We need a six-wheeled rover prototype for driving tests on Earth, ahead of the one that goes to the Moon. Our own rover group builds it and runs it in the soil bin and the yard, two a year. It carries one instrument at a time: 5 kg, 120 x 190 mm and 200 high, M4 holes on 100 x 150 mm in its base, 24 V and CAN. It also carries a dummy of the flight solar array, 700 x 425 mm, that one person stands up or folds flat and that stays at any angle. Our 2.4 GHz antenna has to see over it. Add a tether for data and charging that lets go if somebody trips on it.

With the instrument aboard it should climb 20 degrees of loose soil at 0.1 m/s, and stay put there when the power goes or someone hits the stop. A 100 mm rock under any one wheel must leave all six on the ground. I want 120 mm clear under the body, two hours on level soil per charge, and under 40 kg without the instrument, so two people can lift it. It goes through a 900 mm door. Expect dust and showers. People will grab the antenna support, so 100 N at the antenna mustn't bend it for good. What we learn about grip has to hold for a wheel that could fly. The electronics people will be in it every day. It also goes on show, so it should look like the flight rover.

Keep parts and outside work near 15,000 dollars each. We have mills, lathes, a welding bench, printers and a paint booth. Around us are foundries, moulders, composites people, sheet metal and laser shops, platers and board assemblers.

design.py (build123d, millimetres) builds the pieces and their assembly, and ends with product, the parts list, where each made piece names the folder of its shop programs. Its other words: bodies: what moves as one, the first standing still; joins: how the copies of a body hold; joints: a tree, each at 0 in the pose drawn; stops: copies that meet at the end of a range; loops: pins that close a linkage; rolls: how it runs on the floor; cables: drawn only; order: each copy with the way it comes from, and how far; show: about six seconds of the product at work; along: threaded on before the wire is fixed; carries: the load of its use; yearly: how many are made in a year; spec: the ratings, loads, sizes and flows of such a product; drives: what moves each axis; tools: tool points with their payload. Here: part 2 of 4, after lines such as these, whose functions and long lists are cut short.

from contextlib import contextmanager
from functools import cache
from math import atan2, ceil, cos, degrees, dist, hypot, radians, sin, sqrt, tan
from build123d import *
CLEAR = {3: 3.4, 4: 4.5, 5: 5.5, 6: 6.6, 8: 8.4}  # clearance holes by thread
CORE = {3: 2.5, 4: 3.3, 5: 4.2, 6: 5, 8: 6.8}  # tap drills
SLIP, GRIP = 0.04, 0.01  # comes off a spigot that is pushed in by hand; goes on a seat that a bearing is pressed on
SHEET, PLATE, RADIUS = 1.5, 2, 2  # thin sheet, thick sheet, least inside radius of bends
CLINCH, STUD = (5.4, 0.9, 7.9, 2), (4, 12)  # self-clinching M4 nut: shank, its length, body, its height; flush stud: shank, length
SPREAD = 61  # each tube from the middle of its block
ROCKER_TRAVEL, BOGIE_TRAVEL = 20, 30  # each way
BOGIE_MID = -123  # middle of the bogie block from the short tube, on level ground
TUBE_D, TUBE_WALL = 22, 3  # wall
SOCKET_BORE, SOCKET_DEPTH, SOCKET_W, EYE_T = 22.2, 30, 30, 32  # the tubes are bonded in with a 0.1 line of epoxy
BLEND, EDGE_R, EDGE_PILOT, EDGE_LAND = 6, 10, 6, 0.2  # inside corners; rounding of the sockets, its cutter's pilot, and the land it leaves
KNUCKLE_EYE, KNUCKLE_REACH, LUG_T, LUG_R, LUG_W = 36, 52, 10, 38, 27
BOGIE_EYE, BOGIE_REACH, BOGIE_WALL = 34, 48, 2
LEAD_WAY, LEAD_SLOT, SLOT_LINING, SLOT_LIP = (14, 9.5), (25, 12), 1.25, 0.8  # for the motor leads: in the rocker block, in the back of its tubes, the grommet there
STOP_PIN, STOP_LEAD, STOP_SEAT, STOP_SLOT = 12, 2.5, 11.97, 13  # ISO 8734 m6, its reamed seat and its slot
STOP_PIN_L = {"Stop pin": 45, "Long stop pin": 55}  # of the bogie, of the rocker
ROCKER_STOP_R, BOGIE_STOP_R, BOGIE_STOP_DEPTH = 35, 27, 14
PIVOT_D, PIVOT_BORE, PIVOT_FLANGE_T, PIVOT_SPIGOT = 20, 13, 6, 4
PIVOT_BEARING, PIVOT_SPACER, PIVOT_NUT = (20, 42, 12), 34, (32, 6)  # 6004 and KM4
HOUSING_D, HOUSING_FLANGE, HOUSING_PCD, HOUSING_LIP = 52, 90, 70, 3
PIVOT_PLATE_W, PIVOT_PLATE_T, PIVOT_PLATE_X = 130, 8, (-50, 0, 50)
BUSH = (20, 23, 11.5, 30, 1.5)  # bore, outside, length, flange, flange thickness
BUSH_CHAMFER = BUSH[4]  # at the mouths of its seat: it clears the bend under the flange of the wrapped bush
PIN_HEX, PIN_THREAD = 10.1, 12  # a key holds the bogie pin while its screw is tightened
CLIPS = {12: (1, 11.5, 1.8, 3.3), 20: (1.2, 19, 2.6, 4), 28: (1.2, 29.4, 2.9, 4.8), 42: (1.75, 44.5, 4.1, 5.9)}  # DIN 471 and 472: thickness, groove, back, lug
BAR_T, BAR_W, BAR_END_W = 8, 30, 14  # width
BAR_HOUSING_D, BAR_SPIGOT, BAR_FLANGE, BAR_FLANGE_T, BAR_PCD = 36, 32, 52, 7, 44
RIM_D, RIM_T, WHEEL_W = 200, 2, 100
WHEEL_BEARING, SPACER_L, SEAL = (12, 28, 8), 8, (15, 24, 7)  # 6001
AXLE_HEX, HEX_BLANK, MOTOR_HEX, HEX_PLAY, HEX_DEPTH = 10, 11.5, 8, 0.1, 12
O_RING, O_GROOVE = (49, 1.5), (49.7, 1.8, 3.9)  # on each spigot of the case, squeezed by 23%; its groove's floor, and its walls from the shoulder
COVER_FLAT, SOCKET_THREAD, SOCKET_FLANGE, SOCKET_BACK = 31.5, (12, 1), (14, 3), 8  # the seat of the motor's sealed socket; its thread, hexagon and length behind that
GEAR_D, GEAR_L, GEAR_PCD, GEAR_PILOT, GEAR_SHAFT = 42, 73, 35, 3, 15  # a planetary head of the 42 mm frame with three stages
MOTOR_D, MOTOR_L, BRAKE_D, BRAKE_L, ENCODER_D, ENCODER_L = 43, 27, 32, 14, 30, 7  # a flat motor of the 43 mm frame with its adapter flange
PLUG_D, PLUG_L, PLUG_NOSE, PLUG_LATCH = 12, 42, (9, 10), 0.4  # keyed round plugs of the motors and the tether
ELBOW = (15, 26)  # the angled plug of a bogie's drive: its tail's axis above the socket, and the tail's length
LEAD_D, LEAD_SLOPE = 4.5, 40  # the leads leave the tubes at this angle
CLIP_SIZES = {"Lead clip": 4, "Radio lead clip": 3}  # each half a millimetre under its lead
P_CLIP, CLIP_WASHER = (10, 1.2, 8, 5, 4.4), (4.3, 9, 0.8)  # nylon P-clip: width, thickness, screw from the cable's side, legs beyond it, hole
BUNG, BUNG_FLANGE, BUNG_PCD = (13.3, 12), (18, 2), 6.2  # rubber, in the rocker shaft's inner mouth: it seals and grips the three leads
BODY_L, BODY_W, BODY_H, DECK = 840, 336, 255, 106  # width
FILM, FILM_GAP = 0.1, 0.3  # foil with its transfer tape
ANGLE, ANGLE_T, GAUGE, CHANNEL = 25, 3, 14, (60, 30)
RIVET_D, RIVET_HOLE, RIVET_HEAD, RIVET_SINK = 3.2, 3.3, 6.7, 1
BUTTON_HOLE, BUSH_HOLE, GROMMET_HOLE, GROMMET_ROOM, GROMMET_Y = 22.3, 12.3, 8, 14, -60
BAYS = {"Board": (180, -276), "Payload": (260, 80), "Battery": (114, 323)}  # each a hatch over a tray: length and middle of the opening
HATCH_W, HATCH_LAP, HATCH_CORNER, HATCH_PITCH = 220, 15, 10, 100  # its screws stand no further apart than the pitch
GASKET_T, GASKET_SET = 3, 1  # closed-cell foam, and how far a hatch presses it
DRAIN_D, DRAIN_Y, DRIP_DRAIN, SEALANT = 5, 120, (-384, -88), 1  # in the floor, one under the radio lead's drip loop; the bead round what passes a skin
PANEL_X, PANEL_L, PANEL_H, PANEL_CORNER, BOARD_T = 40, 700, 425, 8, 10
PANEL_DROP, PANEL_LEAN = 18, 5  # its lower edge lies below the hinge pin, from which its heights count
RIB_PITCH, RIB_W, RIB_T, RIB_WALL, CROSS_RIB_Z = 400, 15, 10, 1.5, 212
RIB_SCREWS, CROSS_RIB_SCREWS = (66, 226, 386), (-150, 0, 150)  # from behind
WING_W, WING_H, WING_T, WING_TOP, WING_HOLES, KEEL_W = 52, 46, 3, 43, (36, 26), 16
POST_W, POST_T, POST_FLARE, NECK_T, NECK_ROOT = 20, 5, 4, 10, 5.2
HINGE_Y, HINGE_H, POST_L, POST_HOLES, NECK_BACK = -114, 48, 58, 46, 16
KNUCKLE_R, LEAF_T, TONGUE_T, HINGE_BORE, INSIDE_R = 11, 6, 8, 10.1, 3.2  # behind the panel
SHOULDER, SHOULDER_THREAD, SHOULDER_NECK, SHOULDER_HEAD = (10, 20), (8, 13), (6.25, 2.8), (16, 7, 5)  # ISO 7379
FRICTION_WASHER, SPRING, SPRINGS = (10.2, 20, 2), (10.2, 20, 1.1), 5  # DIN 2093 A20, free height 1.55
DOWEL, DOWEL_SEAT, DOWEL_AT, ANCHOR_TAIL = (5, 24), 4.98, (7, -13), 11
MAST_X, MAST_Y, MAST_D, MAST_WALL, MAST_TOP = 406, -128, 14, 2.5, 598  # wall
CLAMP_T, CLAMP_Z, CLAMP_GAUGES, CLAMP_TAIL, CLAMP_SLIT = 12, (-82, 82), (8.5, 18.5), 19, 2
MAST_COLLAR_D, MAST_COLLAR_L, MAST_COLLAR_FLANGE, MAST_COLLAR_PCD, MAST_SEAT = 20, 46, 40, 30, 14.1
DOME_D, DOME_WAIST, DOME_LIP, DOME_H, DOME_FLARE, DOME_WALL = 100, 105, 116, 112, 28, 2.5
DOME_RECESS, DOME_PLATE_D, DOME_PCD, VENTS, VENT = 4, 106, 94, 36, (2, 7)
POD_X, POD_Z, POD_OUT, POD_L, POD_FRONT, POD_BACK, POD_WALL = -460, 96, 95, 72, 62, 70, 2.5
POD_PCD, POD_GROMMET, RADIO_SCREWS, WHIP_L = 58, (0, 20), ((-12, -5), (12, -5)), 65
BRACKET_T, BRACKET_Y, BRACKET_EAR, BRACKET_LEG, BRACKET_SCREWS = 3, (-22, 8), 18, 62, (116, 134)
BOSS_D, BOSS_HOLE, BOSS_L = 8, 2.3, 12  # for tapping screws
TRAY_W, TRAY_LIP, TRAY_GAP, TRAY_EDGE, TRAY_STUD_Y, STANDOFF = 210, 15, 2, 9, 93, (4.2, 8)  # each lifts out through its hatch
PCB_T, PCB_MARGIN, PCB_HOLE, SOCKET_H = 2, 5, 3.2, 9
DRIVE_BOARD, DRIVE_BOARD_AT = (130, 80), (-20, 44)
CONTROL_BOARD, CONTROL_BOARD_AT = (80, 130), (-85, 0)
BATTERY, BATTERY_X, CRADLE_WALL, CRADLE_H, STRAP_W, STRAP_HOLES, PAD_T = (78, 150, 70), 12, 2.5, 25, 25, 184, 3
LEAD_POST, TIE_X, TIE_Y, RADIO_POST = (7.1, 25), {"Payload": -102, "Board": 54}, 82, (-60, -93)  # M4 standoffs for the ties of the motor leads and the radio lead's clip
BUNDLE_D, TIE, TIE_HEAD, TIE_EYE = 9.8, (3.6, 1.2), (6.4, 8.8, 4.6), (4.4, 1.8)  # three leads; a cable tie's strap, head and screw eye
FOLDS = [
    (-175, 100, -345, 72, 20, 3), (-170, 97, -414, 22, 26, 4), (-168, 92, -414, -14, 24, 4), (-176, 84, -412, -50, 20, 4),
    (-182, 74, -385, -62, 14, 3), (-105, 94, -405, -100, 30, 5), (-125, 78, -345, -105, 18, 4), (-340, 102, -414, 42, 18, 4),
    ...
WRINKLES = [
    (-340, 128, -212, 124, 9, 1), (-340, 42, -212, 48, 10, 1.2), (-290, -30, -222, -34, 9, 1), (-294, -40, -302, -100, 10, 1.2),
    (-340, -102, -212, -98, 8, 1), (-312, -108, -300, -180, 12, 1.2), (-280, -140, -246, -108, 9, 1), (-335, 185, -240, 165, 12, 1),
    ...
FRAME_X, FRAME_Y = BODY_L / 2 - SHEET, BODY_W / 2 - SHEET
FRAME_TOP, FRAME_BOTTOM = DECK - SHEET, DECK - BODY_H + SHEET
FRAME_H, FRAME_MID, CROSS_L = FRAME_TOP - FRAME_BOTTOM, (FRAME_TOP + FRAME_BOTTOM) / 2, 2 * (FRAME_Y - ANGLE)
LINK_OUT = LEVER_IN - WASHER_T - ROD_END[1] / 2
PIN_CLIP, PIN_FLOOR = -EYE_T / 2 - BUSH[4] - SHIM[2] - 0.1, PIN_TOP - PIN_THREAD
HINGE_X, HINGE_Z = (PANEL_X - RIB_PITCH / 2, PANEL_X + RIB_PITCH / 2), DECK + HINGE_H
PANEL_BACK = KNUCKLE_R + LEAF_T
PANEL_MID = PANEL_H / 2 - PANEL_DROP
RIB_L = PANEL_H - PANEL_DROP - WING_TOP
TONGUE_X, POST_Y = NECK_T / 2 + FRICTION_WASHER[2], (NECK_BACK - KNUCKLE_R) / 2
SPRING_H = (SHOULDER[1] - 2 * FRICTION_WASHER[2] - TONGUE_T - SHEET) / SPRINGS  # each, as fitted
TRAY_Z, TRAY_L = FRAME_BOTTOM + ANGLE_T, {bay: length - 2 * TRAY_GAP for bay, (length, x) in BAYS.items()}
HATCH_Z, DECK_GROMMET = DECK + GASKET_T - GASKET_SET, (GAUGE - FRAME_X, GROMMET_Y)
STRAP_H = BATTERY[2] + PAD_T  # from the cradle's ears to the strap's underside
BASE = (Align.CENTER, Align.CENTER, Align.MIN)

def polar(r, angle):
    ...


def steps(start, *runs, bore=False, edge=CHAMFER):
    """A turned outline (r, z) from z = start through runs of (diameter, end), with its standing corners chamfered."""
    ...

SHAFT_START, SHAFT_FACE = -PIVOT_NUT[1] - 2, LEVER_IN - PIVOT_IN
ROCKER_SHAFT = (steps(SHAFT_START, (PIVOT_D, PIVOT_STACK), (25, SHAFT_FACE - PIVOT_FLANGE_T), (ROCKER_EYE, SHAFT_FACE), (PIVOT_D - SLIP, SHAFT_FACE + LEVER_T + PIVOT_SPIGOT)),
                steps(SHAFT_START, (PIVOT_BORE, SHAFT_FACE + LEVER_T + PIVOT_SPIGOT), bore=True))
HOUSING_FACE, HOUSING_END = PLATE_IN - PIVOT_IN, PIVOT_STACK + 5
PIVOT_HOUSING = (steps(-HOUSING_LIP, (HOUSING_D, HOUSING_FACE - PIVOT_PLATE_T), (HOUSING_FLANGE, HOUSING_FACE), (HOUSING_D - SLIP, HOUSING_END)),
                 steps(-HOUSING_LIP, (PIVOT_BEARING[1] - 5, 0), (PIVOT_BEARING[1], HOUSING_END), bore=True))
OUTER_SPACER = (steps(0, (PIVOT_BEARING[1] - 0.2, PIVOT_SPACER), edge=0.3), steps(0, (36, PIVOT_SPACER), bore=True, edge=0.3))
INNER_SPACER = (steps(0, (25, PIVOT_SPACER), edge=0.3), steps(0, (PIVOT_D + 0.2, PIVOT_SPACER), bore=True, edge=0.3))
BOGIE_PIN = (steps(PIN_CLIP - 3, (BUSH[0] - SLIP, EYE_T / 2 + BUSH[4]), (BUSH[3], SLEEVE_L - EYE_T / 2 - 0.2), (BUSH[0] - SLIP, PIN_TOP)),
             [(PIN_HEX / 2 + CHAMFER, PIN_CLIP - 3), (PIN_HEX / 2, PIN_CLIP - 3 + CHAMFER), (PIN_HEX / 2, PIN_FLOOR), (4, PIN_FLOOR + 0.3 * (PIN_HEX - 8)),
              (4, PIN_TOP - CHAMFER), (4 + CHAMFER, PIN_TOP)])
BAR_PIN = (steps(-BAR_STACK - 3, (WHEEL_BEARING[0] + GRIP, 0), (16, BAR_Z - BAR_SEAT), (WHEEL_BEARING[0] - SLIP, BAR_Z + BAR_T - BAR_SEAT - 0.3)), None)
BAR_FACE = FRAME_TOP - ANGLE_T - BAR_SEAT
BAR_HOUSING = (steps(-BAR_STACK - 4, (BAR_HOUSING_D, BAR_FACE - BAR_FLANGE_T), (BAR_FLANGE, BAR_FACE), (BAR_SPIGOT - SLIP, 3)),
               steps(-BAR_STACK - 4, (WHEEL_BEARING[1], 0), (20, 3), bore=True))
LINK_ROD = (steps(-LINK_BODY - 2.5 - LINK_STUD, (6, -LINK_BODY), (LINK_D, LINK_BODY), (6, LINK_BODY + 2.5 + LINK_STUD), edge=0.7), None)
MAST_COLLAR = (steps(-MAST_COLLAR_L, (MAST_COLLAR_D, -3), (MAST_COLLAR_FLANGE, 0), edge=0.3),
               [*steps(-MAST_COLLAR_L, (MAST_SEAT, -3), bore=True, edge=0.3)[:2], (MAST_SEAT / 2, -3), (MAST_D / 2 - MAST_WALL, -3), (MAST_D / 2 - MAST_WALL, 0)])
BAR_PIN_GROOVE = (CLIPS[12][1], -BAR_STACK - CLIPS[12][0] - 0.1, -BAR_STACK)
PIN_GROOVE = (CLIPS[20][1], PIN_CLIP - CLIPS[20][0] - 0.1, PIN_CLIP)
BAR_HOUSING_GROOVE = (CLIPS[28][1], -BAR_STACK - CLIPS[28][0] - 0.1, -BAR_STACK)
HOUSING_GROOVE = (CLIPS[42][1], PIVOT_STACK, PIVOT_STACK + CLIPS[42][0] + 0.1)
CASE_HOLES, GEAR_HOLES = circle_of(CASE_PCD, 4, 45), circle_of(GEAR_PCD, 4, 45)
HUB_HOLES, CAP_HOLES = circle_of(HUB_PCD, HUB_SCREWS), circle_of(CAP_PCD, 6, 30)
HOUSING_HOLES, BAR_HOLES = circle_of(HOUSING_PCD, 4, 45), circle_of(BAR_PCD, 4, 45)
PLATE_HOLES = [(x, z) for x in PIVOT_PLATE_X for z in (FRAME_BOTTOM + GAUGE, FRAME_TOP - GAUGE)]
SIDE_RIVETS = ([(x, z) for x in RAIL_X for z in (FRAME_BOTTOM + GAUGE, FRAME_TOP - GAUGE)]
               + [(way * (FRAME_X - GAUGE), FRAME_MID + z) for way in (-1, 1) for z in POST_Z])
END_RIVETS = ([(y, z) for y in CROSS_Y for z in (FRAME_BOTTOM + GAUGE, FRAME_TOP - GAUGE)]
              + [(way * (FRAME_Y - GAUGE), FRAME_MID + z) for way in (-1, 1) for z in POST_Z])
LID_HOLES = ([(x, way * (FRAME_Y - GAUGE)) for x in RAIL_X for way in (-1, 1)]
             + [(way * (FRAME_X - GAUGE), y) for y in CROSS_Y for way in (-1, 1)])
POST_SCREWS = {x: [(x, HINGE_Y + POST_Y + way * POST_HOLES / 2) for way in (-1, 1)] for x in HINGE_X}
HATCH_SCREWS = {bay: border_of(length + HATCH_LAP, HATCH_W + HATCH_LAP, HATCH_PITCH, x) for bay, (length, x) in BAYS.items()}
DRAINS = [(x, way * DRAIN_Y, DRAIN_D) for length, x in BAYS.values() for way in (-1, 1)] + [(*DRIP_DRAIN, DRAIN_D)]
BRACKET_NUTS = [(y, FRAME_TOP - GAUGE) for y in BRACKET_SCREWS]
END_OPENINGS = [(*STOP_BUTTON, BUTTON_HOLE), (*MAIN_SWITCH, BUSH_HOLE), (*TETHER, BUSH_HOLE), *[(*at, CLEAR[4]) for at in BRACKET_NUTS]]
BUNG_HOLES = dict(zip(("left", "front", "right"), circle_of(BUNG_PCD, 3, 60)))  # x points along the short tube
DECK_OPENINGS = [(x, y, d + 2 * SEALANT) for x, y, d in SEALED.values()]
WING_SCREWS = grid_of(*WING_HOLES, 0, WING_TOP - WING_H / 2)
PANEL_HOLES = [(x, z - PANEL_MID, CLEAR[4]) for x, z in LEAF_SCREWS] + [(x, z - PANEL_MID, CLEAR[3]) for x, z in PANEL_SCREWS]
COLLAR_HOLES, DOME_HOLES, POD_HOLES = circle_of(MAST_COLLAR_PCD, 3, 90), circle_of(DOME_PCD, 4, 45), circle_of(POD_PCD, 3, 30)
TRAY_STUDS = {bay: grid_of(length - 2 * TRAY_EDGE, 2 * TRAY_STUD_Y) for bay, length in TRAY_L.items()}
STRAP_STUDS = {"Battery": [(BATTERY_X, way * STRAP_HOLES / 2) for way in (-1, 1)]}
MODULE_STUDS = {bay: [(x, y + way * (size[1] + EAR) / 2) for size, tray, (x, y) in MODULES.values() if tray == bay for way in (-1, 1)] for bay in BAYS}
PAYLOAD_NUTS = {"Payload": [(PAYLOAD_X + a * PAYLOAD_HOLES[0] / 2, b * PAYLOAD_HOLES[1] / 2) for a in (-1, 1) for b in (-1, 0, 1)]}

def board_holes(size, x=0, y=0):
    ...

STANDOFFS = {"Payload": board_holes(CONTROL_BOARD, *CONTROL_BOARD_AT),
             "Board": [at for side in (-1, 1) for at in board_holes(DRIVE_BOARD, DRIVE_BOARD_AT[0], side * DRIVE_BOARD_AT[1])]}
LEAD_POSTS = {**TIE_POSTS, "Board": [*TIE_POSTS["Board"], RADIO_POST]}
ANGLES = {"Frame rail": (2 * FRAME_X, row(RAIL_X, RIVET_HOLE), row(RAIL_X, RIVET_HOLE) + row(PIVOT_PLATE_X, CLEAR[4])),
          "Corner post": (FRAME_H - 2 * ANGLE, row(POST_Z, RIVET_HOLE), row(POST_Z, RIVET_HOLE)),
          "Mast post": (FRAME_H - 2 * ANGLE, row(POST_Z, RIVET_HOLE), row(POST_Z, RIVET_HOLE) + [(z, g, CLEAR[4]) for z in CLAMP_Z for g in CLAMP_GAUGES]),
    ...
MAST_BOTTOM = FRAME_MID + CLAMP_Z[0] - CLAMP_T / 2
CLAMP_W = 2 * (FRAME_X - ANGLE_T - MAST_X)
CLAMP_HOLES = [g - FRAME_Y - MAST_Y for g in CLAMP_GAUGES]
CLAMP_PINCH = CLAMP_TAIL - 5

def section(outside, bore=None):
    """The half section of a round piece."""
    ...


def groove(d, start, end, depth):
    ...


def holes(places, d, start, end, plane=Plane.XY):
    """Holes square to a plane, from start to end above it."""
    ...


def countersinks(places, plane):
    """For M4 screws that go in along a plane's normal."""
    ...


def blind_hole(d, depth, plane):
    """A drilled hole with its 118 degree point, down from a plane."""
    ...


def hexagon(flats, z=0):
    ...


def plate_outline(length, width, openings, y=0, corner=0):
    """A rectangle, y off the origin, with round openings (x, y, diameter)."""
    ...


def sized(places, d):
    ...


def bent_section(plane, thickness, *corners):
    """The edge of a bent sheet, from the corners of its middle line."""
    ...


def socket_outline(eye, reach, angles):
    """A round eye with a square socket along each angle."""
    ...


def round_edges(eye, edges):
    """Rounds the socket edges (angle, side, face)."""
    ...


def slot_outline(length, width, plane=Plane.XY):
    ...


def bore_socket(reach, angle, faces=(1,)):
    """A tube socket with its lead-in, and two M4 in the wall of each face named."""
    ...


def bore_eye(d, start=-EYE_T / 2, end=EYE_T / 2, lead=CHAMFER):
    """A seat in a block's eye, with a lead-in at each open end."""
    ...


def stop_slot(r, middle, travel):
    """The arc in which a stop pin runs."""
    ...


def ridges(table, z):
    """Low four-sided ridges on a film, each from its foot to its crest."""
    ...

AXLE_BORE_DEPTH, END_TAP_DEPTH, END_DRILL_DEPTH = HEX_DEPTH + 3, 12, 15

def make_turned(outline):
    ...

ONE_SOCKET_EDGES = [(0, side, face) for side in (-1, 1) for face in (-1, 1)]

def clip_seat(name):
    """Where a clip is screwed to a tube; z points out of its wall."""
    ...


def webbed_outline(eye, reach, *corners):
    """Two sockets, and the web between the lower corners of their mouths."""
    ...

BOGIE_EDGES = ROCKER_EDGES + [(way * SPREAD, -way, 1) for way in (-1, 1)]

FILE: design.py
def make_rocker_shaft():
    with BuildPart() as shaft:
        revolve(section(*ROCKER_SHAFT), Axis.Z)  # M20 x 1 at its inner end
        holes(CAP_HOLES, 4, SHAFT_FACE - PIVOT_FLANGE_T, SHAFT_FACE)  # M4
    return shaft.part


def make_pivot_housing():
    with BuildPart() as housing:
        revolve(section(*PIVOT_HOUSING), Axis.Z)
        revolve(groove(*HOUSING_GROOVE, -2), Axis.Z, mode=Mode.SUBTRACT)
        holes(HOUSING_HOLES, CLEAR[5], HOUSING_FACE - PIVOT_PLATE_T, HOUSING_FACE)
        holes([(0, -ROCKER_STOP_R)], STOP_PIN, HOUSING_FACE - PIVOT_PLATE_T, HOUSING_FACE)  # holds the tail of the stop pin
    return housing.part


def make_outer_pivot_spacer():
    return make_turned(OUTER_SPACER)


def make_inner_pivot_spacer():
    return make_turned(INNER_SPACER)


def pivot_plate_outline():
    height = FRAME_H - 2 * ANGLE_T - 4
    with BuildSketch() as sketch:
        add(plate_outline(PIVOT_PLATE_W, height, [], FRAME_MID, 6))
        with Locations((0, (FRAME_BOTTOM + ANGLE - HOUSING_FLANGE / 2) / 2)):
            RectangleRounded(PIVOT_PLATE_W - 50, 50, 12, mode=Mode.SUBTRACT)
    return sketch.sketch


def make_pivot_plate():
    with BuildPart() as plate:
        extrude(pivot_plate_outline(), PIVOT_PLATE_T)
        holes([(0, 0)], HOUSING_D, 0, PIVOT_PLATE_T)
        holes([(0, -ROCKER_STOP_R)], STOP_SEAT, 0, PIVOT_PLATE_T)
        holes(HOUSING_HOLES, 5, 0, PIVOT_PLATE_T)  # M5
        holes(PLATE_HOLES, 4, 0, PIVOT_PLATE_T)  # M4
    return plate.part


def lug_outline():
    """The knuckle with the lug that holds the slot of the bogie's stop."""
    with BuildSketch() as sketch:
        add(socket_outline(KNUCKLE_EYE, KNUCKLE_REACH, [0]))
        with BuildSketch() as lug:
            with BuildLine():
                Polyline((-LUG_R, 0), (KNUCKLE_REACH, 0), (KNUCKLE_REACH, -LUG_W), polar(LUG_R, -78))
                RadiusArc(polar(LUG_R, -78), (-LUG_R, 0), LUG_R)
            make_face()
            fillet([v for v in lug.vertices() if v.X < 0 or abs(v.Y + LUG_W) < 0.01], BLEND + 2)
        fillet([v for v in sketch.vertices() if dist((v.X, v.Y), (-KNUCKLE_EYE / 2, 0)) < 0.01], BLEND)
    return sketch.sketch


def make_knuckle():
    with BuildPart() as knuckle:
        extrude(socket_outline(KNUCKLE_EYE, KNUCKLE_REACH, [0]), SOCKET_W / 2, both=True)
        extrude(lug_outline(), LUG_T / 2, both=True)
        Cylinder(KNUCKLE_EYE / 2, EYE_T)
        round_edges(KNUCKLE_EYE, ONE_SOCKET_EDGES)
        extrude(stop_slot(BOGIE_STOP_R, BOGIE_MID, BOGIE_TRAVEL), LUG_T, both=True, mode=Mode.SUBTRACT)
        bore_eye(BUSH[1], lead=BUSH_CHAMFER)
        bore_socket(KNUCKLE_REACH, 0, (-1, 1))
    return knuckle.part


def make_bogie_block():
    with BuildPart() as block:
        extrude(socket_outline(BOGIE_EYE, BOGIE_REACH, [-SPREAD, SPREAD]), SOCKET_W / 2, both=True)
        extrude(Pos(Z=-SOCKET_W / 2) * webbed_outline(BOGIE_EYE, BOGIE_REACH), (SOCKET_W + LUG_T) / 2, dir=(0, 0, 1))
        Cylinder(BOGIE_EYE / 2, EYE_T)
        round_edges(BOGIE_EYE, BOGIE_EDGES)
        bore_eye(BUSH[0], end=EYE_T / 2 - BOGIE_WALL)
        holes([(0, 0)], CLEAR[8], 0, EYE_T)
        for way in (-1, 1):
            bore_socket(BOGIE_REACH, way * SPREAD)
        holes([(BOGIE_STOP_R, 0)], STOP_SEAT, -EYE_T, BOGIE_STOP_DEPTH - SOCKET_W / 2 + 1)
    return block.part


def make_bogie_pin():
    with BuildPart() as pin:
        revolve(section(*BOGIE_PIN), Axis.Z)  # M8 at its outer end
        revolve(groove(*PIN_GROOVE, 1), Axis.Z, mode=Mode.SUBTRACT)
        extrude(hexagon(PIN_HEX, PIN_CLIP - 3), HEX_DEPTH, mode=Mode.SUBTRACT)
    return pin.part


# ---------------------------------------------------------------- differential
def bar_outline():
    with BuildSketch() as sketch:
        Polygon((BAR_W / 2, 0), (BAR_END_W / 2, LINK_OUT), (-BAR_END_W / 2, LINK_OUT), (-BAR_W / 2, 0),
                (-BAR_END_W / 2, -LINK_OUT), (BAR_END_W / 2, -LINK_OUT), align=None)
        with Locations((0, -LINK_OUT), (0, LINK_OUT)):
            Circle(BAR_END_W / 2)
    return sketch.sketch


def make_differential_bar():
    with BuildPart() as bar:
        extrude(bar_outline(), BAR_T)
        holes([(0, 0)], WHEEL_BEARING[0], 0, BAR_T)
        holes([(0, -LINK_OUT), (0, LINK_OUT)], 6, 0, BAR_T)  # M6
    return bar.part


def make_bar_pin():
    top = BAR_PIN[0][-1][1]
    with BuildPart() as pin:
        revolve(section(*BAR_PIN), Axis.Z)
        revolve(groove(*BAR_PIN_GROOVE, 1), Axis.Z, mode=Mode.SUBTRACT)
        blind_hole(CORE[6], END_DRILL_DEPTH, Plane.XY.offset(top))
        holes([(0, 0)], 6, top - END_TAP_DEPTH, top)  # M6
    return pin.part


def make_bar_housing():
    with BuildPart() as housing:
        revolve(section(*BAR_HOUSING), Axis.Z)
        revolve(groove(*BAR_HOUSING_GROOVE, -2), Axis.Z, mode=Mode.SUBTRACT)
        holes(BAR_HOLES, 4, BAR_FACE - BAR_FLANGE_T, BAR_FACE)  # M4
    return housing.part


def make_link_rod():  # M6 at both ends
    return make_turned(LINK_ROD)


# ---------------------------------------------------------------- frame, skins and film
def make_angle(name):
    length, flat, upright = ANGLES[name]
    with BuildPart() as angle:
        with BuildSketch(Plane.YZ):
            Rectangle(ANGLE, ANGLE_T, align=Align.MIN)
            Rectangle(ANGLE_T, ANGLE, align=Align.MIN)
        extrude(amount=length / 2, both=True)
        for leg, plane, way in ((flat, Plane.XY, 1), (upright, Plane.XY.rotated((-90, 0, 0)), -1)):
            for x, gauge, d in leg:
                holes([(x, way * gauge)], d, 0, ANGLE_T, plane)
                if d == CLEAR[4]:
                    countersinks([(x, way * gauge)], plane)
    return angle.part


def make_frame_rail():
    return make_angle("Frame rail")


def make_corner_post():
    return make_angle("Corner post")


def make_mast_post():
    return make_angle("Mast post")


def make_bottom_cross_member():
    return make_angle("Bottom cross member")


def make_mast_cross_member():
    return make_angle("Mast cross member")


def make_pod_cross_member():
    return make_angle("Pod cross member")


def make_hinge_bearer():
    return make_angle("Hinge bearer")


def make_tray_bearer():
    return make_angle("Tray bearer")


def make_bar_channel():
    with BuildPart() as channel:
        with BuildSketch(Plane.YZ):
            Rectangle(*CHANNEL, align=(Align.CENTER, Align.MIN))
            with Locations((0, ANGLE_T)):
                Rectangle(CHANNEL[0] - 2 * ANGLE_T, CHANNEL[1], align=(Align.CENTER, Align.MIN), mode=Mode.SUBTRACT)
        extrude(amount=CROSS_L / 2, both=True)
        holes([(0, 0)], BAR_SPIGOT, 0, ANGLE_T)
        holes(BAR_HOLES, CLEAR[4], 0, ANGLE_T)
        countersinks(BAR_HOLES, Plane.XY)
    return channel.part


SKINS = {"Side skin": (2 * FRAME_X, FRAME_H, FRAME_MID, SIDE_RIVETS, []),  # length, width, middle, rivets, openings
         "Mast end skin": (BODY_W, FRAME_H, FRAME_MID, END_RIVETS, []),
         "Bogie end skin": (BODY_W, FRAME_H, FRAME_MID, END_RIVETS, END_OPENINGS),
         "Floor": (BODY_L, BODY_W, 0, LID_HOLES, DRAINS),
         "Deck": (BODY_L, BODY_W, 0, LID_HOLES, sized(sum(POST_SCREWS.values(), []), CLEAR[4]) + DECK_OPENINGS + [(*DECK_GROMMET, GROMMET_HOLE)])}
DECK_NUTS = sum(HATCH_SCREWS.values(), [])


def hatch_shape(bay, lap):
    """A hatch's opening, grown by a lap all round."""
    length, x = BAYS[bay]
    with BuildSketch() as sketch:
        with Locations((x, 0)):
            RectangleRounded(length + 2 * lap, HATCH_W + 2 * lap, HATCH_CORNER)
    return sketch.sketch


def pivot_opening():
    """Round the pivot housing and the stop pin, with room for their bead of sealant."""
    with BuildSketch() as sketch:
        Circle(HOUSING_D / 2 + SEALANT)
        SlotCenterPoint((0, -ROCKER_STOP_R / 2), (0, -ROCKER_STOP_R), STOP_PIN + 2 * SEALANT)
    return sketch.sketch


def skin_outline(name):
    length, width, middle, rivets, openings = SKINS[name]
    with BuildSketch() as sketch:
        add(plate_outline(length, width, sized(rivets, RIVET_HOLE) + openings, middle))
        if name == "Deck":
            add([hatch_shape(bay, 0) for bay in BAYS], mode=Mode.SUBTRACT)
        if name == "Side skin":
            add(pivot_opening(), mode=Mode.SUBTRACT)
    return sketch.sketch


def make_skin(name):
    with BuildPart() as skin:
        extrude(skin_outline(name), SHEET)
        for x, y in SKINS[name][3]:
            with Locations((x, y, SHEET - RIVET_SINK)):
                Cone(RIVET_HOLE / 2, RIVET_HEAD / 2, RIVET_SINK, align=BASE, mode=Mode.SUBTRACT)
        if name == "Deck":
            holes(DECK_NUTS, CLINCH[0], 0, SHEET)
    return skin.part


def make_side_skin():
    return make_skin("Side skin")


def make_mast_end_skin():
    return make_skin("Mast end skin")


def make_bogie_end_skin():
    return make_skin("Bogie end skin")


def make_floor():
    return make_skin("Floor")


def make_deck():
    return make_skin("Deck")


def hatch_outline(bay):
    with BuildSketch() as sketch:
        add(hatch_shape(bay, HATCH_LAP))
        with Locations(*HATCH_SCREWS[bay]):
            Circle(CLEAR[4] / 2, mode=Mode.SUBTRACT)
    return sketch.sketch


def gasket_outline(bay):
    with BuildSketch() as sketch:
        add(hatch_outline(bay))
        add(hatch_shape(bay, 0), mode=Mode.SUBTRACT)
    return sketch.sketch


def make_hatch(bay):
    with BuildPart() as hatch:
        extrude(hatch_outline(bay), SHEET)
    return hatch.part


def make_battery_hatch():
    return make_hatch("Battery")


def make_board_hatch():
    return make_hatch("Board")


def make_payload_hatch():
    return make_hatch("Payload")


def make_gasket(bay):
    with BuildPart() as gasket:
        extrude(gasket_outline(bay), GASKET_T)
    return gasket.part


def make_battery_gasket():
    return make_gasket("Battery")


def make_board_gasket():
    return make_gasket("Board")


def make_payload_gasket():
    return make_gasket("Payload")


FILMS = {"Mast end film": (BODY_W + 2 * FILM, BODY_H, [], FRAME_MID),  # length, width, openings, middle
         "Bogie end film": (BODY_W + 2 * FILM, BODY_H, END_OPENINGS, FRAME_MID),
         "Floor film": (BODY_L + 2 * FILM, BODY_W + 2 * FILM, DRAINS, 0),
         "Deck film": (BODY_L + 2 * FILM, BODY_W + 2 * FILM, DECK_OPENINGS + [(*DECK_GROMMET, GROMMET_ROOM)], 0)}


def film_outline(name):
    with BuildSketch() as sketch:
        add(plate_outline(*FILMS[name]))
        if name == "Deck film":
            add([hatch_shape(bay, HATCH_LAP + 0.5) for bay in BAYS], mode=Mode.SUBTRACT)
            with Locations(*[(x, HINGE_Y + POST_Y) for x in HINGE_X]):
                Rectangle(POST_W + 2, POST_L + 2, mode=Mode.SUBTRACT)
    return sketch.sketch


def make_film(name):
    with BuildPart() as film:
        extrude(film_outline(name), FILM)
    return film.part


def make_mast_end_film():
    return make_film("Mast end film")


def make_bogie_end_film():
    return make_film("Bogie end film")


def make_floor_film():
    return make_film("Floor film")


def make_deck_film():
    return make_film("Deck film")


@cache
def side_film_form():
    """The side film's underside with all that lies behind it."""
    with BuildPart() as form:
        extrude(plate_outline(BODY_L - FILM_GAP, BODY_H - FILM_GAP, [], FRAME_MID), -SHEET)
        ridges(FOLDS, 0)
    return form.part


def make_side_film():  # as it lies once it is taped on
    with BuildPart() as film:
        with Locations((0, 0, FILM)):
            add(side_film_form())
        add(side_film_form(), mode=Mode.SUBTRACT)
        extrude(pivot_opening(), 10, both=True, mode=Mode.SUBTRACT)
    return film.part


# ---------------------------------------------------------------- panel
def panel_outline(grow):
    return plate_outline(PANEL_L + 2 * grow, PANEL_H + 2 * grow, [], corner=PANEL_CORNER + grow)


def panel_board_outline():
    bays = [(-RIB_PITCH / 2 - 70, 80), (-RIB_PITCH / 4 + 8, 150), (RIB_PITCH / 4 - 8, 150), (RIB_PITCH / 2 + 70, 80)]  # middle, width
    rib = CROSS_RIB_Z - PANEL_MID
    with BuildSketch() as sketch:
        add(panel_outline(-FILM))
        for x, width in bays:  # windows under the film
            for low, high in ((-PANEL_H / 2 + 70, rib - 20), (rib + 20, PANEL_H / 2 - 35)):
                with Locations((x, (low + high) / 2)):
                    RectangleRounded(width, high - low, 10, mode=Mode.SUBTRACT)
    return sketch.sketch


def make_panel_board():
    with BuildPart() as board:
        extrude(panel_board_outline(), BOARD_T)
        for x, y, d in PANEL_HOLES:
            holes([(x, y)], d, 0, BOARD_T)
    return board.part


def panel_film_form(skin, depth):
    """The panel film's inside (skin = 0) or outside (skin = FILM), down to depth."""
    with BuildPart() as form:
        extrude(Pos(Z=skin) * panel_outline(skin - FILM), -depth - skin)
        ridges(WRINKLES, skin)
    return form.part


def make_panel_film():  # as it lies once it is taped on, and turned over the board's edge
    with BuildPart() as film:
        add(panel_film_form(FILM, (BOARD_T - FILM_GAP) / 2))
        add(panel_film_form(0, BOARD_T), mode=Mode.SUBTRACT)
        for x, y, d in PANEL_HOLES:
            holes([(x, y)], d, -1, 3)
    return film.part


RIBS = {"Upright rib": (RIB_L, RIB_W, [z - WING_TOP - RIB_L / 2 for z in RIB_SCREWS]),  # length, width, holes for tapping screws
        "Cross rib": (RIB_PITCH - RIB_W, RIB_T, CROSS_RIB_SCREWS)}


def make_rib(name):
    length, width, screws = RIBS[name]
    with BuildPart() as rib:
        with BuildSketch(Plane.YZ):
            Rectangle(width, RIB_T)
            Rectangle(width - 2 * RIB_WALL, RIB_T - 2 * RIB_WALL, mode=Mode.SUBTRACT)
        extrude(amount=length / 2, both=True)
        holes([(x, 0) for x in screws], BOSS_HOLE, -RIB_T, 0)
    return rib.part


def make_upright_rib():
    return make_rib("Upright rib")


def make_cross_rib():
    return make_rib("Cross rib")

def keel_outline():
    """The bar that carries the rib's line down over the hinge plate."""
    length = WING_TOP + PANEL_DROP + 2
    return plate_outline(KEEL_W, length, [], WING_TOP - length / 2)


def hinge_plate_outline():
    with BuildSketch() as sketch:
        add(plate_outline(WING_W, WING_H, [], WING_TOP - WING_H / 2, INSIDE_R))
        add(keel_outline())
        fillet([v for v in sketch.vertices() if dist((abs(v.X), v.Y), (KEEL_W / 2, WING_TOP - WING_H)) < 0.01], INSIDE_R)
    return sketch.sketch


def make_hinge_plate():
    with BuildPart() as plate:
        extrude(hinge_plate_outline(), WING_T)
        extrude(keel_outline(), RIB_T)
        holes(WING_SCREWS, CLEAR[4], 0, WING_T)
    return plate.part


def leaf_outline(tongue=True):
    """The hinge leaf seen along its pin, or its plate only."""
    with BuildSketch(Plane.YZ) as sketch:
        with Locations((-KNUCKLE_R, WING_TOP)):
            Rectangle(LEAF_T, WING_TOP + PANEL_DROP - 2, align=(Align.MAX, Align.MAX))
        if tongue:
            Circle(KNUCKLE_R - 1)
            Rectangle(KNUCKLE_R, 2 * (KNUCKLE_R - 1), align=(Align.MAX, Align.CENTER))
            fillet([v for v in sketch.vertices() if dist((v.X, abs(v.Y)), (-KNUCKLE_R, KNUCKLE_R - 1)) < 0.01], INSIDE_R)
    return sketch.sketch


def make_hinge_leaf():
    with BuildPart() as leaf:
        extrude(leaf_outline(False), WING_W / 2, both=True)
        extrude(Pos(X=-TONGUE_X) * leaf_outline(), TONGUE_T, dir=(-1, 0, 0))
        holes([(0, 0)], HINGE_BORE, -WING_W, 0, Plane.YZ)
        holes(WING_SCREWS, 4, KNUCKLE_R, PANEL_BACK, Plane.XZ)  # M4
    return leaf.part


def foot_outline(grow=0):
    with BuildSketch(Plane.YZ) as sketch:
        with Locations((POST_Y, POST_T / 2 - HINGE_H)):
            Rectangle(POST_L + 2 * grow, POST_T + 2 * grow)
    return sketch.sketch


def post_outline():
    """The hinge post seen along its pin. The leaf meets its front when the panel stands, and its top when the panel lies."""
    with BuildSketch(Plane.YZ) as sketch:
        with Locations((POST_Y, POST_T / 2 - HINGE_H)):
            Rectangle(POST_L, POST_T)
        with Locations((-KNUCKLE_R, KNUCKLE_R)):
            Rectangle(KNUCKLE_R + NECK_BACK, KNUCKLE_R + HINGE_H, align=(Align.MIN, Align.MAX))
        fillet([v for v in sketch.vertices() if dist((v.X, v.Y), (-KNUCKLE_R, KNUCKLE_R)) < 0.01], KNUCKLE_R + 2)
        fillet([v for v in sketch.vertices() if abs(v.Y + HINGE_H - POST_T) < 0.01 and abs(v.X - POST_Y) < POST_HOLES / 2], NECK_ROOT)
    return sketch.sketch


def make_hinge_post():
    with BuildPart() as post:
        extrude(post_outline(), POST_W / 2, both=True)
        with BuildSketch(Plane.XZ) as front:
            with Locations((0, -HINGE_H)):
                Rectangle(POST_W, POST_T, align=(Align.CENTER, Align.MIN))
                Rectangle(NECK_T, HINGE_H + KNUCKLE_R, align=(Align.CENTER, Align.MIN))
            fillet([v for v in front.vertices() if dist((abs(v.X), v.Y), (NECK_T / 2, POST_T - HINGE_H)) < 0.01], POST_FLARE)
        extrude(amount=POST_L, both=True, mode=Mode.INTERSECT)
        holes([(0, 0)], SHOULDER_THREAD[0], -NECK_T, NECK_T, Plane.YZ)  # M8
        holes([DOWEL_AT], DOWEL_SEAT, -NECK_T, NECK_T, Plane.YZ)
        holes([(0, POST_Y + way * POST_HOLES / 2) for way in (-1, 1)], CLEAR[4], -HINGE_H, POST_T - HINGE_H)
    return post.part


def anchor_outline():
    """The plate between friction washer and springs; its tail points to the dowel."""
    eye, tail, reach = FRICTION_WASHER[1] / 2, ANCHOR_TAIL / 2, hypot(*DOWEL_AT)
    with BuildSketch() as sketch:
        Circle(eye)
        SlotCenterPoint((reach / 2, 0), (reach, 0), 2 * tail)
        fillet([v for v in sketch.vertices() if abs(abs(v.Y) - tail) < 0.01 and v.X < eye], INSIDE_R)
        Circle(FRICTION_WASHER[0] / 2, mode=Mode.SUBTRACT)
        with Locations((reach, 0)):
            Circle(DOWEL[0] / 2 + 0.1, mode=Mode.SUBTRACT)
    return sketch.sketch


def make_anchor_plate():
    with BuildPart() as plate:
        extrude(anchor_outline(), SHEET)
    return plate.part


# ---------------------------------------------------------------- mast, dome and pod
def make_mast():
    with BuildPart() as mast:
        with BuildSketch():
            Circle(MAST_D / 2)
            Circle(MAST_D / 2 - MAST_WALL, mode=Mode.SUBTRACT)
        extrude(amount=MAST_TOP - MAST_BOTTOM)
    return mast.part


def clamp_outline():
    with BuildSketch() as sketch:
        with Locations((0, CLAMP_TAIL)):
            Rectangle(CLAMP_W, CLAMP_TAIL - CLAMP_HOLES[0] + 5, align=(Align.CENTER, Align.MAX))
    return sketch.sketch


def make_mast_clamp():
    with BuildPart() as clamp:
        extrude(clamp_outline(), CLAMP_T / 2, both=True)
        Cylinder(MAST_D / 2, CLAMP_T, mode=Mode.SUBTRACT)
        Box(CLAMP_SLIT, CLAMP_TAIL, CLAMP_T, align=(Align.CENTER, Align.MIN, Align.CENTER), mode=Mode.SUBTRACT)
        for y in CLAMP_HOLES:
            blind_hole(CORE[4], END_DRILL_DEPTH, Plane((CLAMP_W / 2, y, 0), z_dir=(1, 0, 0)))
        holes([(y, 0) for y in CLAMP_HOLES], 4, CLAMP_W / 2 - END_TAP_DEPTH, CLAMP_W / 2, Plane.YZ)  # M4
        holes([(CLAMP_PINCH, 0)], CLEAR[4], -CLAMP_W, 0, Plane.YZ)
        holes([(CLAMP_PINCH, 0)], 4, 0, CLAMP_W, Plane.YZ)  # M4
    return clamp.part


SET_SCREW_Z = (-MAST_COLLAR_L + 8, -14)


def make_mast_collar():
    with BuildPart() as collar:
        revolve(section(*MAST_COLLAR), Axis.Z)
        holes(COLLAR_HOLES, CLEAR[4], -3, 0)
        holes([(0, z) for z in SET_SCREW_Z], 3, -MAST_COLLAR_D, 0, Plane.XZ)  # M3
    return collar.part


def disc_outline(d, openings):
    with BuildSketch() as sketch:
        Circle(d / 2)
        for x, y, size in openings:
            with Locations((x, y)):
                Circle(size / 2, mode=Mode.SUBTRACT)
    return sketch.sketch


DISCS = {"Dome plate": (DOME_PLATE_D, sized(DOME_HOLES, CLEAR[3]) + sized(COLLAR_HOLES, CLEAR[4]) + [(0, 0, MAST_D - 2 * MAST_WALL)]),
         "Pod plate": (POD_BACK - BRACKET_T, sized(POD_HOLES, CLEAR[3]) + sized(RADIO_SCREWS, CLEAR[4]) + [(*POD_GROMMET, GROMMET_HOLE)])}


def make_disc(name):
    with BuildPart() as disc:
        extrude(disc_outline(*DISCS[name]), SHEET)
    return disc.part


def make_dome_plate():
    return make_disc("Dome plate")


def make_pod_plate():
    return make_disc("Pod plate")


def dome_section(wall):
    crown = DOME_H - DOME_D / 2
    with BuildSketch(Plane.XZ) as sketch:
        with BuildLine():
            Polyline((0, DOME_H - wall), (0, 0), (DOME_LIP / 2 - wall, 0), (DOME_LIP / 2 - wall, 6), (DOME_WAIST / 2 - wall, DOME_FLARE), (DOME_D / 2 - wall, crown))
            RadiusArc((DOME_D / 2 - wall, crown), (0, DOME_H - wall), wall - DOME_D / 2)
        make_face()
        fillet([v for v in sketch.vertices() if abs(v.Y - DOME_FLARE) < 0.01], 80 + wall)
        fillet([v for v in sketch.vertices() if abs(v.Y - 6) < 0.01], 20 - wall)
    return sketch.sketch


def make_dome():
    seat = DOME_RECESS + SHEET
    with BuildPart() as dome:
        revolve(dome_section(0), Axis.Z)
        revolve(dome_section(DOME_WALL), Axis.Z, mode=Mode.SUBTRACT)
        with Locations((0, 0, seat)):
            with PolarLocations(DOME_PCD / 2 - BOSS_D / 2, len(DOME_HOLES), 45):
                Box((DOME_WAIST - DOME_PCD + BOSS_D) / 2 + 1.8, BOSS_D, BOSS_L, align=(Align.MIN, Align.CENTER, Align.MIN))
        holes(DOME_HOLES, BOSS_HOLE, seat, seat + BOSS_L)
        with Locations((0, 0, DOME_FLARE + VENT[1])):
            with PolarLocations(DOME_WAIST / 2, VENTS):
                Box(4 * DOME_WALL, *VENT, mode=Mode.SUBTRACT)
    return dome.part


def make_pod_shell():
    with BuildPart() as shell:
        Cone(POD_BACK / 2, POD_FRONT / 2, POD_L, align=BASE)
        fillet(shell.edges().group_by(Axis.Z)[-1], POD_WALL)
        Cone(POD_BACK / 2 - POD_WALL, POD_FRONT / 2 - POD_WALL, POD_L - POD_WALL, align=BASE, mode=Mode.SUBTRACT)
        with PolarLocations(POD_PCD / 2 - BOSS_D / 2, len(POD_HOLES), 30):
            Box(BOSS_D + 0.5, BOSS_D, BOSS_L, align=(Align.MIN, Align.CENTER, Align.MIN))
        holes(POD_HOLES, BOSS_HOLE, 0, BOSS_L)
        holes([(0, 0)], 10, POD_L - POD_WALL, POD_L)
    return shell.part


BRACKET_WALL = -POD_X - BODY_L / 2 - FILM - BRACKET_T / 2  # middle of the leg on the body, from the pod's axis
BRACKET_FRONT = SHEET + POD_L + 0.5 + BRACKET_T / 2
BRACKET_HOLES = [(z - POD_Z, y - POD_OUT) for y, z in BRACKET_NUTS]
BRACKET_CORNERS = [(BRACKET_WALL - BRACKET_LEG, -BRACKET_T / 2), (BRACKET_WALL, -BRACKET_T / 2), (BRACKET_WALL, BRACKET_FRONT), (BRACKET_WALL - BRACKET_EAR, BRACKET_FRONT)]


def make_pod_bracket():
    with BuildPart() as bracket:
        extrude(bent_section(Plane.XZ.offset(-BRACKET_Y[1]), BRACKET_T, *BRACKET_CORNERS), BRACKET_Y[1] - BRACKET_Y[0], dir=(0, -1, 0))
        holes(RADIO_SCREWS, CLEAR[4], -BRACKET_T, 0)
        holes(BRACKET_HOLES, CLEAR[4], BRACKET_WALL - BRACKET_T, BRACKET_WALL + BRACKET_T, Plane.YZ)
    return bracket.part


# ---------------------------------------------------------------- trays, battery mount and boards
TRAY_CORNERS = [(way * (TRAY_W - PLATE) / 2, z) for way in (-1, 1) for z in (TRAY_LIP, PLATE / 2)[::-way]]


def clinch_holes(bay):
    """For the studs, nuts and standoffs that are pressed into a tray."""
    return (sized(MODULE_STUDS[bay] + STRAP_STUDS.get(bay, []), STUD[0]) + sized(PAYLOAD_NUTS.get(bay, []), CLINCH[0])
            + sized(STANDOFFS.get(bay, []), STANDOFF[0]) + sized(LEAD_POSTS.get(bay, []), LEAD_POST[0]))


def make_tray(bay="Payload"):
    with BuildPart() as tray:
        extrude(bent_section(Plane.YZ, PLATE, *TRAY_CORNERS), TRAY_L[bay] / 2, both=True)
        holes(TRAY_STUDS[bay], CLEAR[4], 0, PLATE)
        for x, y, d in clinch_holes(bay):
            holes([(x, y)], d, 0, PLATE)
    return tray.part


def make_board_tray():
    return make_tray("Board")


def make_battery_tray():
    return make_tray("Battery")


def make_battery_cradle():
    x, y = BATTERY[0] + 1, BATTERY[1] + 1
    with BuildPart() as cradle:
        extrude(plate_outline(x + 2 * CRADLE_WALL, y + 2 * CRADLE_WALL, [], corner=CRADLE_WALL), CRADLE_H)
        extrude(plate_outline(STRAP_W, STRAP_HOLES + 16, sized([(0, way * STRAP_HOLES / 2) for way in (-1, 1)], CLEAR[4]), corner=4), CRADLE_WALL)
        with Locations((0, 0, CRADLE_WALL)):
            Box(x, y, CRADLE_H, align=BASE, mode=Mode.SUBTRACT)
        holes([(way * y / 3, CRADLE_WALL + DRAIN_D / 2 + 0.5) for way in (-1, 1)], DRAIN_D, -x, x, Plane.YZ)  # drains
    return cradle.part


STRAP_LEG = BATTERY[1] / 2 + CRADLE_WALL + 1 + SHEET / 2
STRAP_CORNERS = [(way * y, z) for way in (-1, 1) for y, z in [(STRAP_HOLES / 2 + 8, SHEET / 2), (STRAP_LEG, SHEET / 2), (STRAP_LEG, STRAP_H + SHEET / 2)][::-way]]


def make_battery_strap():
    with BuildPart() as strap:
        extrude(bent_section(Plane.YZ, SHEET, *STRAP_CORNERS), STRAP_W / 2, both=True)
        holes([(0, way * STRAP_HOLES / 2) for way in (-1, 1)], CLEAR[4], 0, SHEET)
    return strap.part


def make_board(size):
    with BuildPart() as board:
        extrude(plate_outline(*size, sized(board_holes(size), PCB_HOLE)), PCB_T)
    return board.part


def make_drive_board():
    return make_board(DRIVE_BOARD)


def make_control_board():
    return make_board(CONTROL_BOARD)


# ---------------------------------------------------------------- bought parts
CAP_HEADS = {3: (5.5, 2.5), 4: (7, 3), 5: (8.5, 4), 6: (10, 5)}  # ISO 4762: head, key
BUTTON_HEADS = {3: (5.7, 1.65, 2), 4: (7.6, 2.2, 2.5), 6: (10.5, 3.3, 4), 8: (14, 4.4, 5)}  # ISO 7380: head, height, key


def make_cap_screw(d, length):
    head, key = CAP_HEADS[d]
    with BuildPart() as screw:
        revolve(section([(d / 2, -length), (d / 2, 0), (head / 2, 0), (head / 2, 0.9 * d), (head / 2 - 0.1 * d, d)]), Axis.Z)
        extrude(hexagon(key, d), -0.55 * d, mode=Mode.SUBTRACT)
    return screw.part


def make_button_screw(d, length, head=None):
    head, height, key = head or BUTTON_HEADS[d]
    with BuildPart() as screw:
        revolve(section([(d / 2, -length), (d / 2, 0), (head / 2, 0), (head / 2, 0.15 * height), (0.38 * head, 0.65 * height), (0.65 * key, height)]), Axis.Z)
        extrude(hexagon(key, height), -0.6 * height, mode=Mode.SUBTRACT)
    return screw.part


def make_sunk_screw(d, length):
    with BuildPart() as screw:
        revolve(section([(d / 2, -length), (d / 2, -0.62 * d), (1.12 * d, 0)]), Axis.Z)
        extrude(hexagon(BUTTON_HEADS[d][2]), -0.4 * d, mode=Mode.SUBTRACT)
    return screw.part


def make_ring(bore, outside, height):
    with BuildPart() as ring:
        Cylinder(outside / 2, height, align=BASE)
        if bore:
            Cylinder(bore / 2, height, align=BASE, mode=Mode.SUBTRACT)
    return ring.part


def make_nut(d, flats, height, insert=0):
    with BuildPart() as nut:
        extrude(hexagon(flats), height)
        if insert:
            Cylinder(0.47 * flats, height + insert, align=BASE)
        holes([(0, 0)], d, 0, height + insert)
    return nut.part


def make_shaft_nut():
    with BuildPart() as nut:
        add(make_ring(PIVOT_D, *PIVOT_NUT))
        chamfer(nut.edges().group_by(Axis.Z)[0].sort_by(SortBy.RADIUS)[-1], 2.9)
        with PolarLocations(PIVOT_NUT[0] / 2, 4):
            Box(4, 4, 3 * PIVOT_NUT[1], mode=Mode.SUBTRACT)
    return nut.part


def make_clinch_nut():
    shank, depth, body, height = CLINCH
    return make_turned(([(shank / 2, -depth), (shank / 2, 0), (body / 2, 0), (body / 2, height)], [(2, -depth), (2, height)]))


def make_stop_pin(name):
    r = STOP_PIN / 2
    with BuildPart() as pin:
        revolve(section([(r - STOP_LEAD * tan(radians(15)), 0), (r, STOP_LEAD), (r, STOP_PIN_L[name])]), Axis.Z)
        fillet(pin.edges().sort_by(Axis.Z)[-1], 1)
    return pin.part


def make_pin(d, length):
    return make_turned((steps(0, (d, length), edge=0.4), None))


def make_shoulder_screw():
    (d, length), (major, below), (neck, neck_l), (head, height, key) = SHOULDER, SHOULDER_THREAD, SHOULDER_NECK, SHOULDER_HEAD
    with BuildPart() as screw:
        revolve(section(steps(-below, (major, -neck_l), (neck, 0), (d, length), (head, length + height), edge=0.3)), Axis.Z)
        extrude(hexagon(key, length + height), -0.6 * height, mode=Mode.SUBTRACT)
    return screw.part


def make_disc_spring():  # as fitted
    (bore, outside, thickness), cone = SPRING, SPRING_H - SPRING[2]
    return make_turned(([(outside / 2, 0), (outside / 2, thickness)], [(bore / 2, cone), (bore / 2, cone + thickness)]))


def make_set_screw():
    with BuildPart() as screw:
        revolve(section([(1, -3), (1.5, -2.5), (1.5, 0)]), Axis.Z)
        extrude(hexagon(1.5), -1.5, mode=Mode.SUBTRACT)
    return screw.part


def make_solid_rivet():
    grip = SHEET + RIM_T
    with BuildPart() as rivet:
        revolve(section([(1.2, -grip - 1.7), (2.3, -grip - 0.9), (2.6, -grip), (1.5, -grip), (1.5, 0), (2.6, 0), (2.3, 0.9), (1.2, 1.7)]), Axis.Z)
    return rivet.part


def make_blind_rivet():
    grip = SHEET + ANGLE_T
    with BuildPart() as rivet:
        revolve(section([(1.5, -grip - 4), (2.3, -grip - 1.3), (2.3, -grip), (RIVET_D / 2, -grip), (RIVET_D / 2, -RIVET_SINK), (RIVET_HEAD / 2 - 0.05, 0)]), Axis.Z)
    return rivet.part


def make_inner_ring(size):
    shoulder = size[0] / 2 + 0.16 * (size[1] - size[0])
    return make_turned(([(shoulder, 0), (shoulder, size[2])], steps(0, (size[0], size[2]), bore=True, edge=0.3)))


def make_outer_ring(size):
    lip, shield = size[0] / 2 + 0.17 * (size[1] - size[0]), size[1] / 2 - 0.16 * (size[1] - size[0])
    with BuildPart() as ring:
        revolve(section(steps(0, (size[1], size[2]), edge=0.3),
                        [(shield, 0), (shield, 0.3), (lip, 0.3), (lip, size[2] - 0.3), (shield, size[2] - 0.3), (shield, size[2])]), Axis.Z)
    return ring.part


def make_circlip(d):
    thickness, floor, back, lug = CLIPS[d]
    way = 1 if floor < d else -1  # on a shaft, or in a bore
    with BuildPart() as clip:
        with BuildSketch():
            Circle(floor / 2 + way * lug if way > 0 else floor / 2)
            Circle(floor / 2 if way > 0 else floor / 2 - lug, mode=Mode.SUBTRACT)
            with BuildSketch(mode=Mode.INTERSECT):
                Circle(floor / 2 + (0.8 * back if way > 0 else 1))
                if way < 0:
                    Circle(floor / 2 - 0.8 * back, mode=Mode.SUBTRACT)
                Rectangle(3 * lug, d, align=(Align.CENTER, Align.MAX))
            Rectangle(lug, d, align=(Align.CENTER, Align.MAX), mode=Mode.SUBTRACT)
        extrude(amount=thickness)
    return clip.part


def make_shaft_seal():
    r, out, width = SEAL[0] / 2, SEAL[1] / 2, SEAL[2]
    with BuildPart() as seal:
        revolve(section([(out - 0.4, 0), (out, 0.4), (out, width), (r + 1.2, width)],
                        [(out - 1.2, 0), (out - 1.2, width - 2), (r + 2.2, width - 2), (r + 2.2, 0.5), (r + 1.4, 0.5), (r, 2), (r + 1.2, width - 2)]), Axis.Z)
    return seal.part


def make_bush():
    bore, outside, length, flange, thickness = BUSH
    with BuildPart() as bush:
        revolve(section([(outside / 2 - 0.22, thickness - length), (outside / 2, thickness - length + 0.6), (outside / 2, 0), (flange / 2, 0), (flange / 2, thickness)],
                        [(bore / 2, thickness - length), (bore / 2, thickness)]), Axis.Z)
    return bush.part


def plug_nose(play=0):
    """The outline of a plug's nose with the catches of its latch, or with play that of its socket."""
    r, length = PLUG_NOSE[0] / 2 + play, PLUG_NOSE[1] + play
    return [(r, -length), (r, -0.8 * length), (r + PLUG_LATCH, -0.65 * length), (r + PLUG_LATCH, -0.6 * PLUG_NOSE[1]), (r, -0.6 * PLUG_NOSE[1]), (r, 0)]


def make_plug():
    with BuildPart() as plug:
        revolve(section([*plug_nose(), (PLUG_D / 2, 0), (PLUG_D / 2, 0.7 * PLUG_L), (0.3 * PLUG_D, PLUG_L)]), Axis.Z)
    return plug.part


def make_elbow_plug():
    (height, tail), r = ELBOW, PLUG_D / 2
    back = Plane((0, 0, height), z_dir=(-1, 0, 0))
    with BuildPart() as plug:
        revolve(section([*plug_nose(), (r, 0), (r, height)]), Axis.Z)
        revolve(back * section([(r, 0), (r, 0.5 * tail), (0.3 * PLUG_D, tail)]), Axis(back.origin, back.z_dir))
        with Locations((0, 0, height)):
            Box(PLUG_D + 1, PLUG_D + 1, PLUG_D + 1)
    return plug.part


def make_motor_socket():
    with BuildPart() as socket:
        extrude(hexagon(SOCKET_FLANGE[0]), SOCKET_FLANGE[1])
        Cylinder(SOCKET_THREAD[0] / 2, SOCKET_BACK, align=(Align.CENTER, Align.CENTER, Align.MAX))
        revolve(Pos(Z=SOCKET_FLANGE[1]) * section(plug_nose(0.05)), Axis.Z, mode=Mode.SUBTRACT)
    return socket.part


def make_o_ring():
    with BuildPart() as ring:
        Torus(sum(O_RING) / 2, O_RING[1] / 2)
    return ring.part


def tube_wall(grow=0):
    with BuildSketch(Plane.YZ) as sketch:
        Circle(TUBE_D / 2 + grow)
        Circle(TUBE_D / 2 - TUBE_WALL - grow, mode=Mode.SUBTRACT)
    return sketch.sketch


def clip_axis(size):
    """The cable in a P-clip, from the foot of its screw."""
    return 0, -P_CLIP[2] - size / 2, P_CLIP[1] + size / 2


GROMMET_OPENING = [size - 2 * SLOT_LINING for size in LEAD_SLOT]
LEAD_CLOSE = LEAD_D / 2 + 0.1  # two leads lie so far each side of a tube's middle
LEAD_HELD = clip_axis(CLIP_SIZES["Lead clip"])
LEAD_ALONE = (clip_seat("Long rocker tube") * Pos(*LEAD_HELD)).position.Y  # the front wheel's lead lies in line with its clip
TUBE_SEALANTS = {"Long rocker tube": ("Long tube sealant", [LEAD_ALONE]), "Short rocker tube": ("Short tube sealant", [-LEAD_CLOSE, LEAD_CLOSE])}


def make_tube_grommet():  # as it lies in the tube's wall
    length, width = LEAD_SLOT
    with BuildPart() as grommet:
        extrude(slot_outline(length + 2, width + 2), -TUBE_D)
        extrude(tube_wall(), length, both=True, mode=Mode.SUBTRACT)
        extrude(slot_outline(length, width), -TUBE_D)
        extrude(tube_wall(SLOT_LIP), length, both=True, mode=Mode.INTERSECT)
        extrude(slot_outline(*GROMMET_OPENING), -TUBE_D, mode=Mode.SUBTRACT)
    return grommet.part


def make_tube_sealant(tube):  # fills the grommet round its leads
    with BuildPart() as sealant:
        extrude(slot_outline(*GROMMET_OPENING), -TUBE_D)
        extrude(tube_wall(SLOT_LIP), LEAD_SLOT[0], both=True, mode=Mode.INTERSECT)
        with Locations(*[Pos(0, y, (TUBE_WALL - TUBE_D) / 2) * Rot(Y=90 + LEAD_SLOPE) for y in TUBE_SEALANTS[tube][1]]):
            Cylinder(LEAD_D / 2, 2 * LEAD_SLOT[0], mode=Mode.SUBTRACT)
    return sealant.part


def make_bung():  # its holes as the leads stretch them
    with BuildPart() as bung:
        revolve(section(steps(-BUNG_FLANGE[1], (BUNG_FLANGE[0], 0), BUNG)), Axis.Z)
        holes(BUNG_HOLES.values(), LEAD_D, -BUNG_FLANGE[1], BUNG[1])
    return bung.part


def make_p_clip(size):  # closed; the cable runs along x
    (width, thickness, _, end, hole), (x, y, z) = P_CLIP, clip_axis(size)
    with BuildPart() as clip:
        with BuildSketch(Plane.YZ):
            with Locations((y, z)):
                Circle(z)
            with Locations((y, 0)):
                Rectangle(end - y, 2 * thickness, align=Align.MIN)
            with Locations((y, z)):
                Circle(size / 2, mode=Mode.SUBTRACT)
        extrude(amount=width / 2, both=True)
        fillet(clip.edges().filter_by(Axis.Z).group_by(Axis.Y)[-1], 0.4 * width)
        holes([(0, 0)], hole, 0, 2 * thickness)
    return clip.part


TIE_AXIS = (0, BUNDLE_D / 2 + TIE_HEAD[2] + TIE_EYE[0], (BUNDLE_D + TIE[1] + TIE_HEAD[0]) / 2)  # the bundle, from the foot of the tie's screw


def make_cable_tie():  # closed, with its tail cut off; the bundle runs along x
    (width, thickness), (hole, eye_t), (x, y, z), r = TIE, TIE_EYE, TIE_AXIS, BUNDLE_D / 2
    with BuildPart() as tie:
        with BuildSketch(Plane.YZ):
            with Locations((y, z)):
                Circle(r + thickness)
                Rectangle(r + thickness, r + thickness, align=Align.MAX)
                Circle(r, mode=Mode.SUBTRACT)
        extrude(amount=width / 2, both=True)
        with Locations((0, hole, 0)):
            Box(TIE_HEAD[1], TIE_HEAD[2], TIE_HEAD[0], align=(Align.CENTER, Align.MIN, Align.MIN))
        with BuildSketch():
            Circle(hole)
            Rectangle(1.4 * hole, hole + 1, align=(Align.CENTER, Align.MIN))
            Circle(hole / 2, mode=Mode.SUBTRACT)
        extrude(amount=eye_t)
    return tie.part


def make_gear_motor():
    brake = -GEAR_L - MOTOR_L - BRAKE_L
    with BuildPart() as case:
        revolve(section(steps(brake - ENCODER_L, (ENCODER_D, brake), (BRAKE_D, -GEAR_L - MOTOR_L), (MOTOR_D, -GEAR_L), (GEAR_D, 0), (WHEEL_BEARING[1] - SLIP, GEAR_PILOT))), Axis.Z)
        holes([(0, 0)], 12.1, 0, GEAR_PILOT)
        holes([(0, 0)], 24.1, -10.05, 0.05)
        holes(GEAR_HOLES, 4, -8, 0)
    return case.part


def make_gear_motor_shaft():
    with BuildPart() as shaft:
        revolve(section([(12, -10), (12, 0), (6, 0), (6, GEAR_PILOT)]), Axis.Z)
        extrude(hexagon(MOTOR_HEX), GEAR_SHAFT)
    return shaft.part
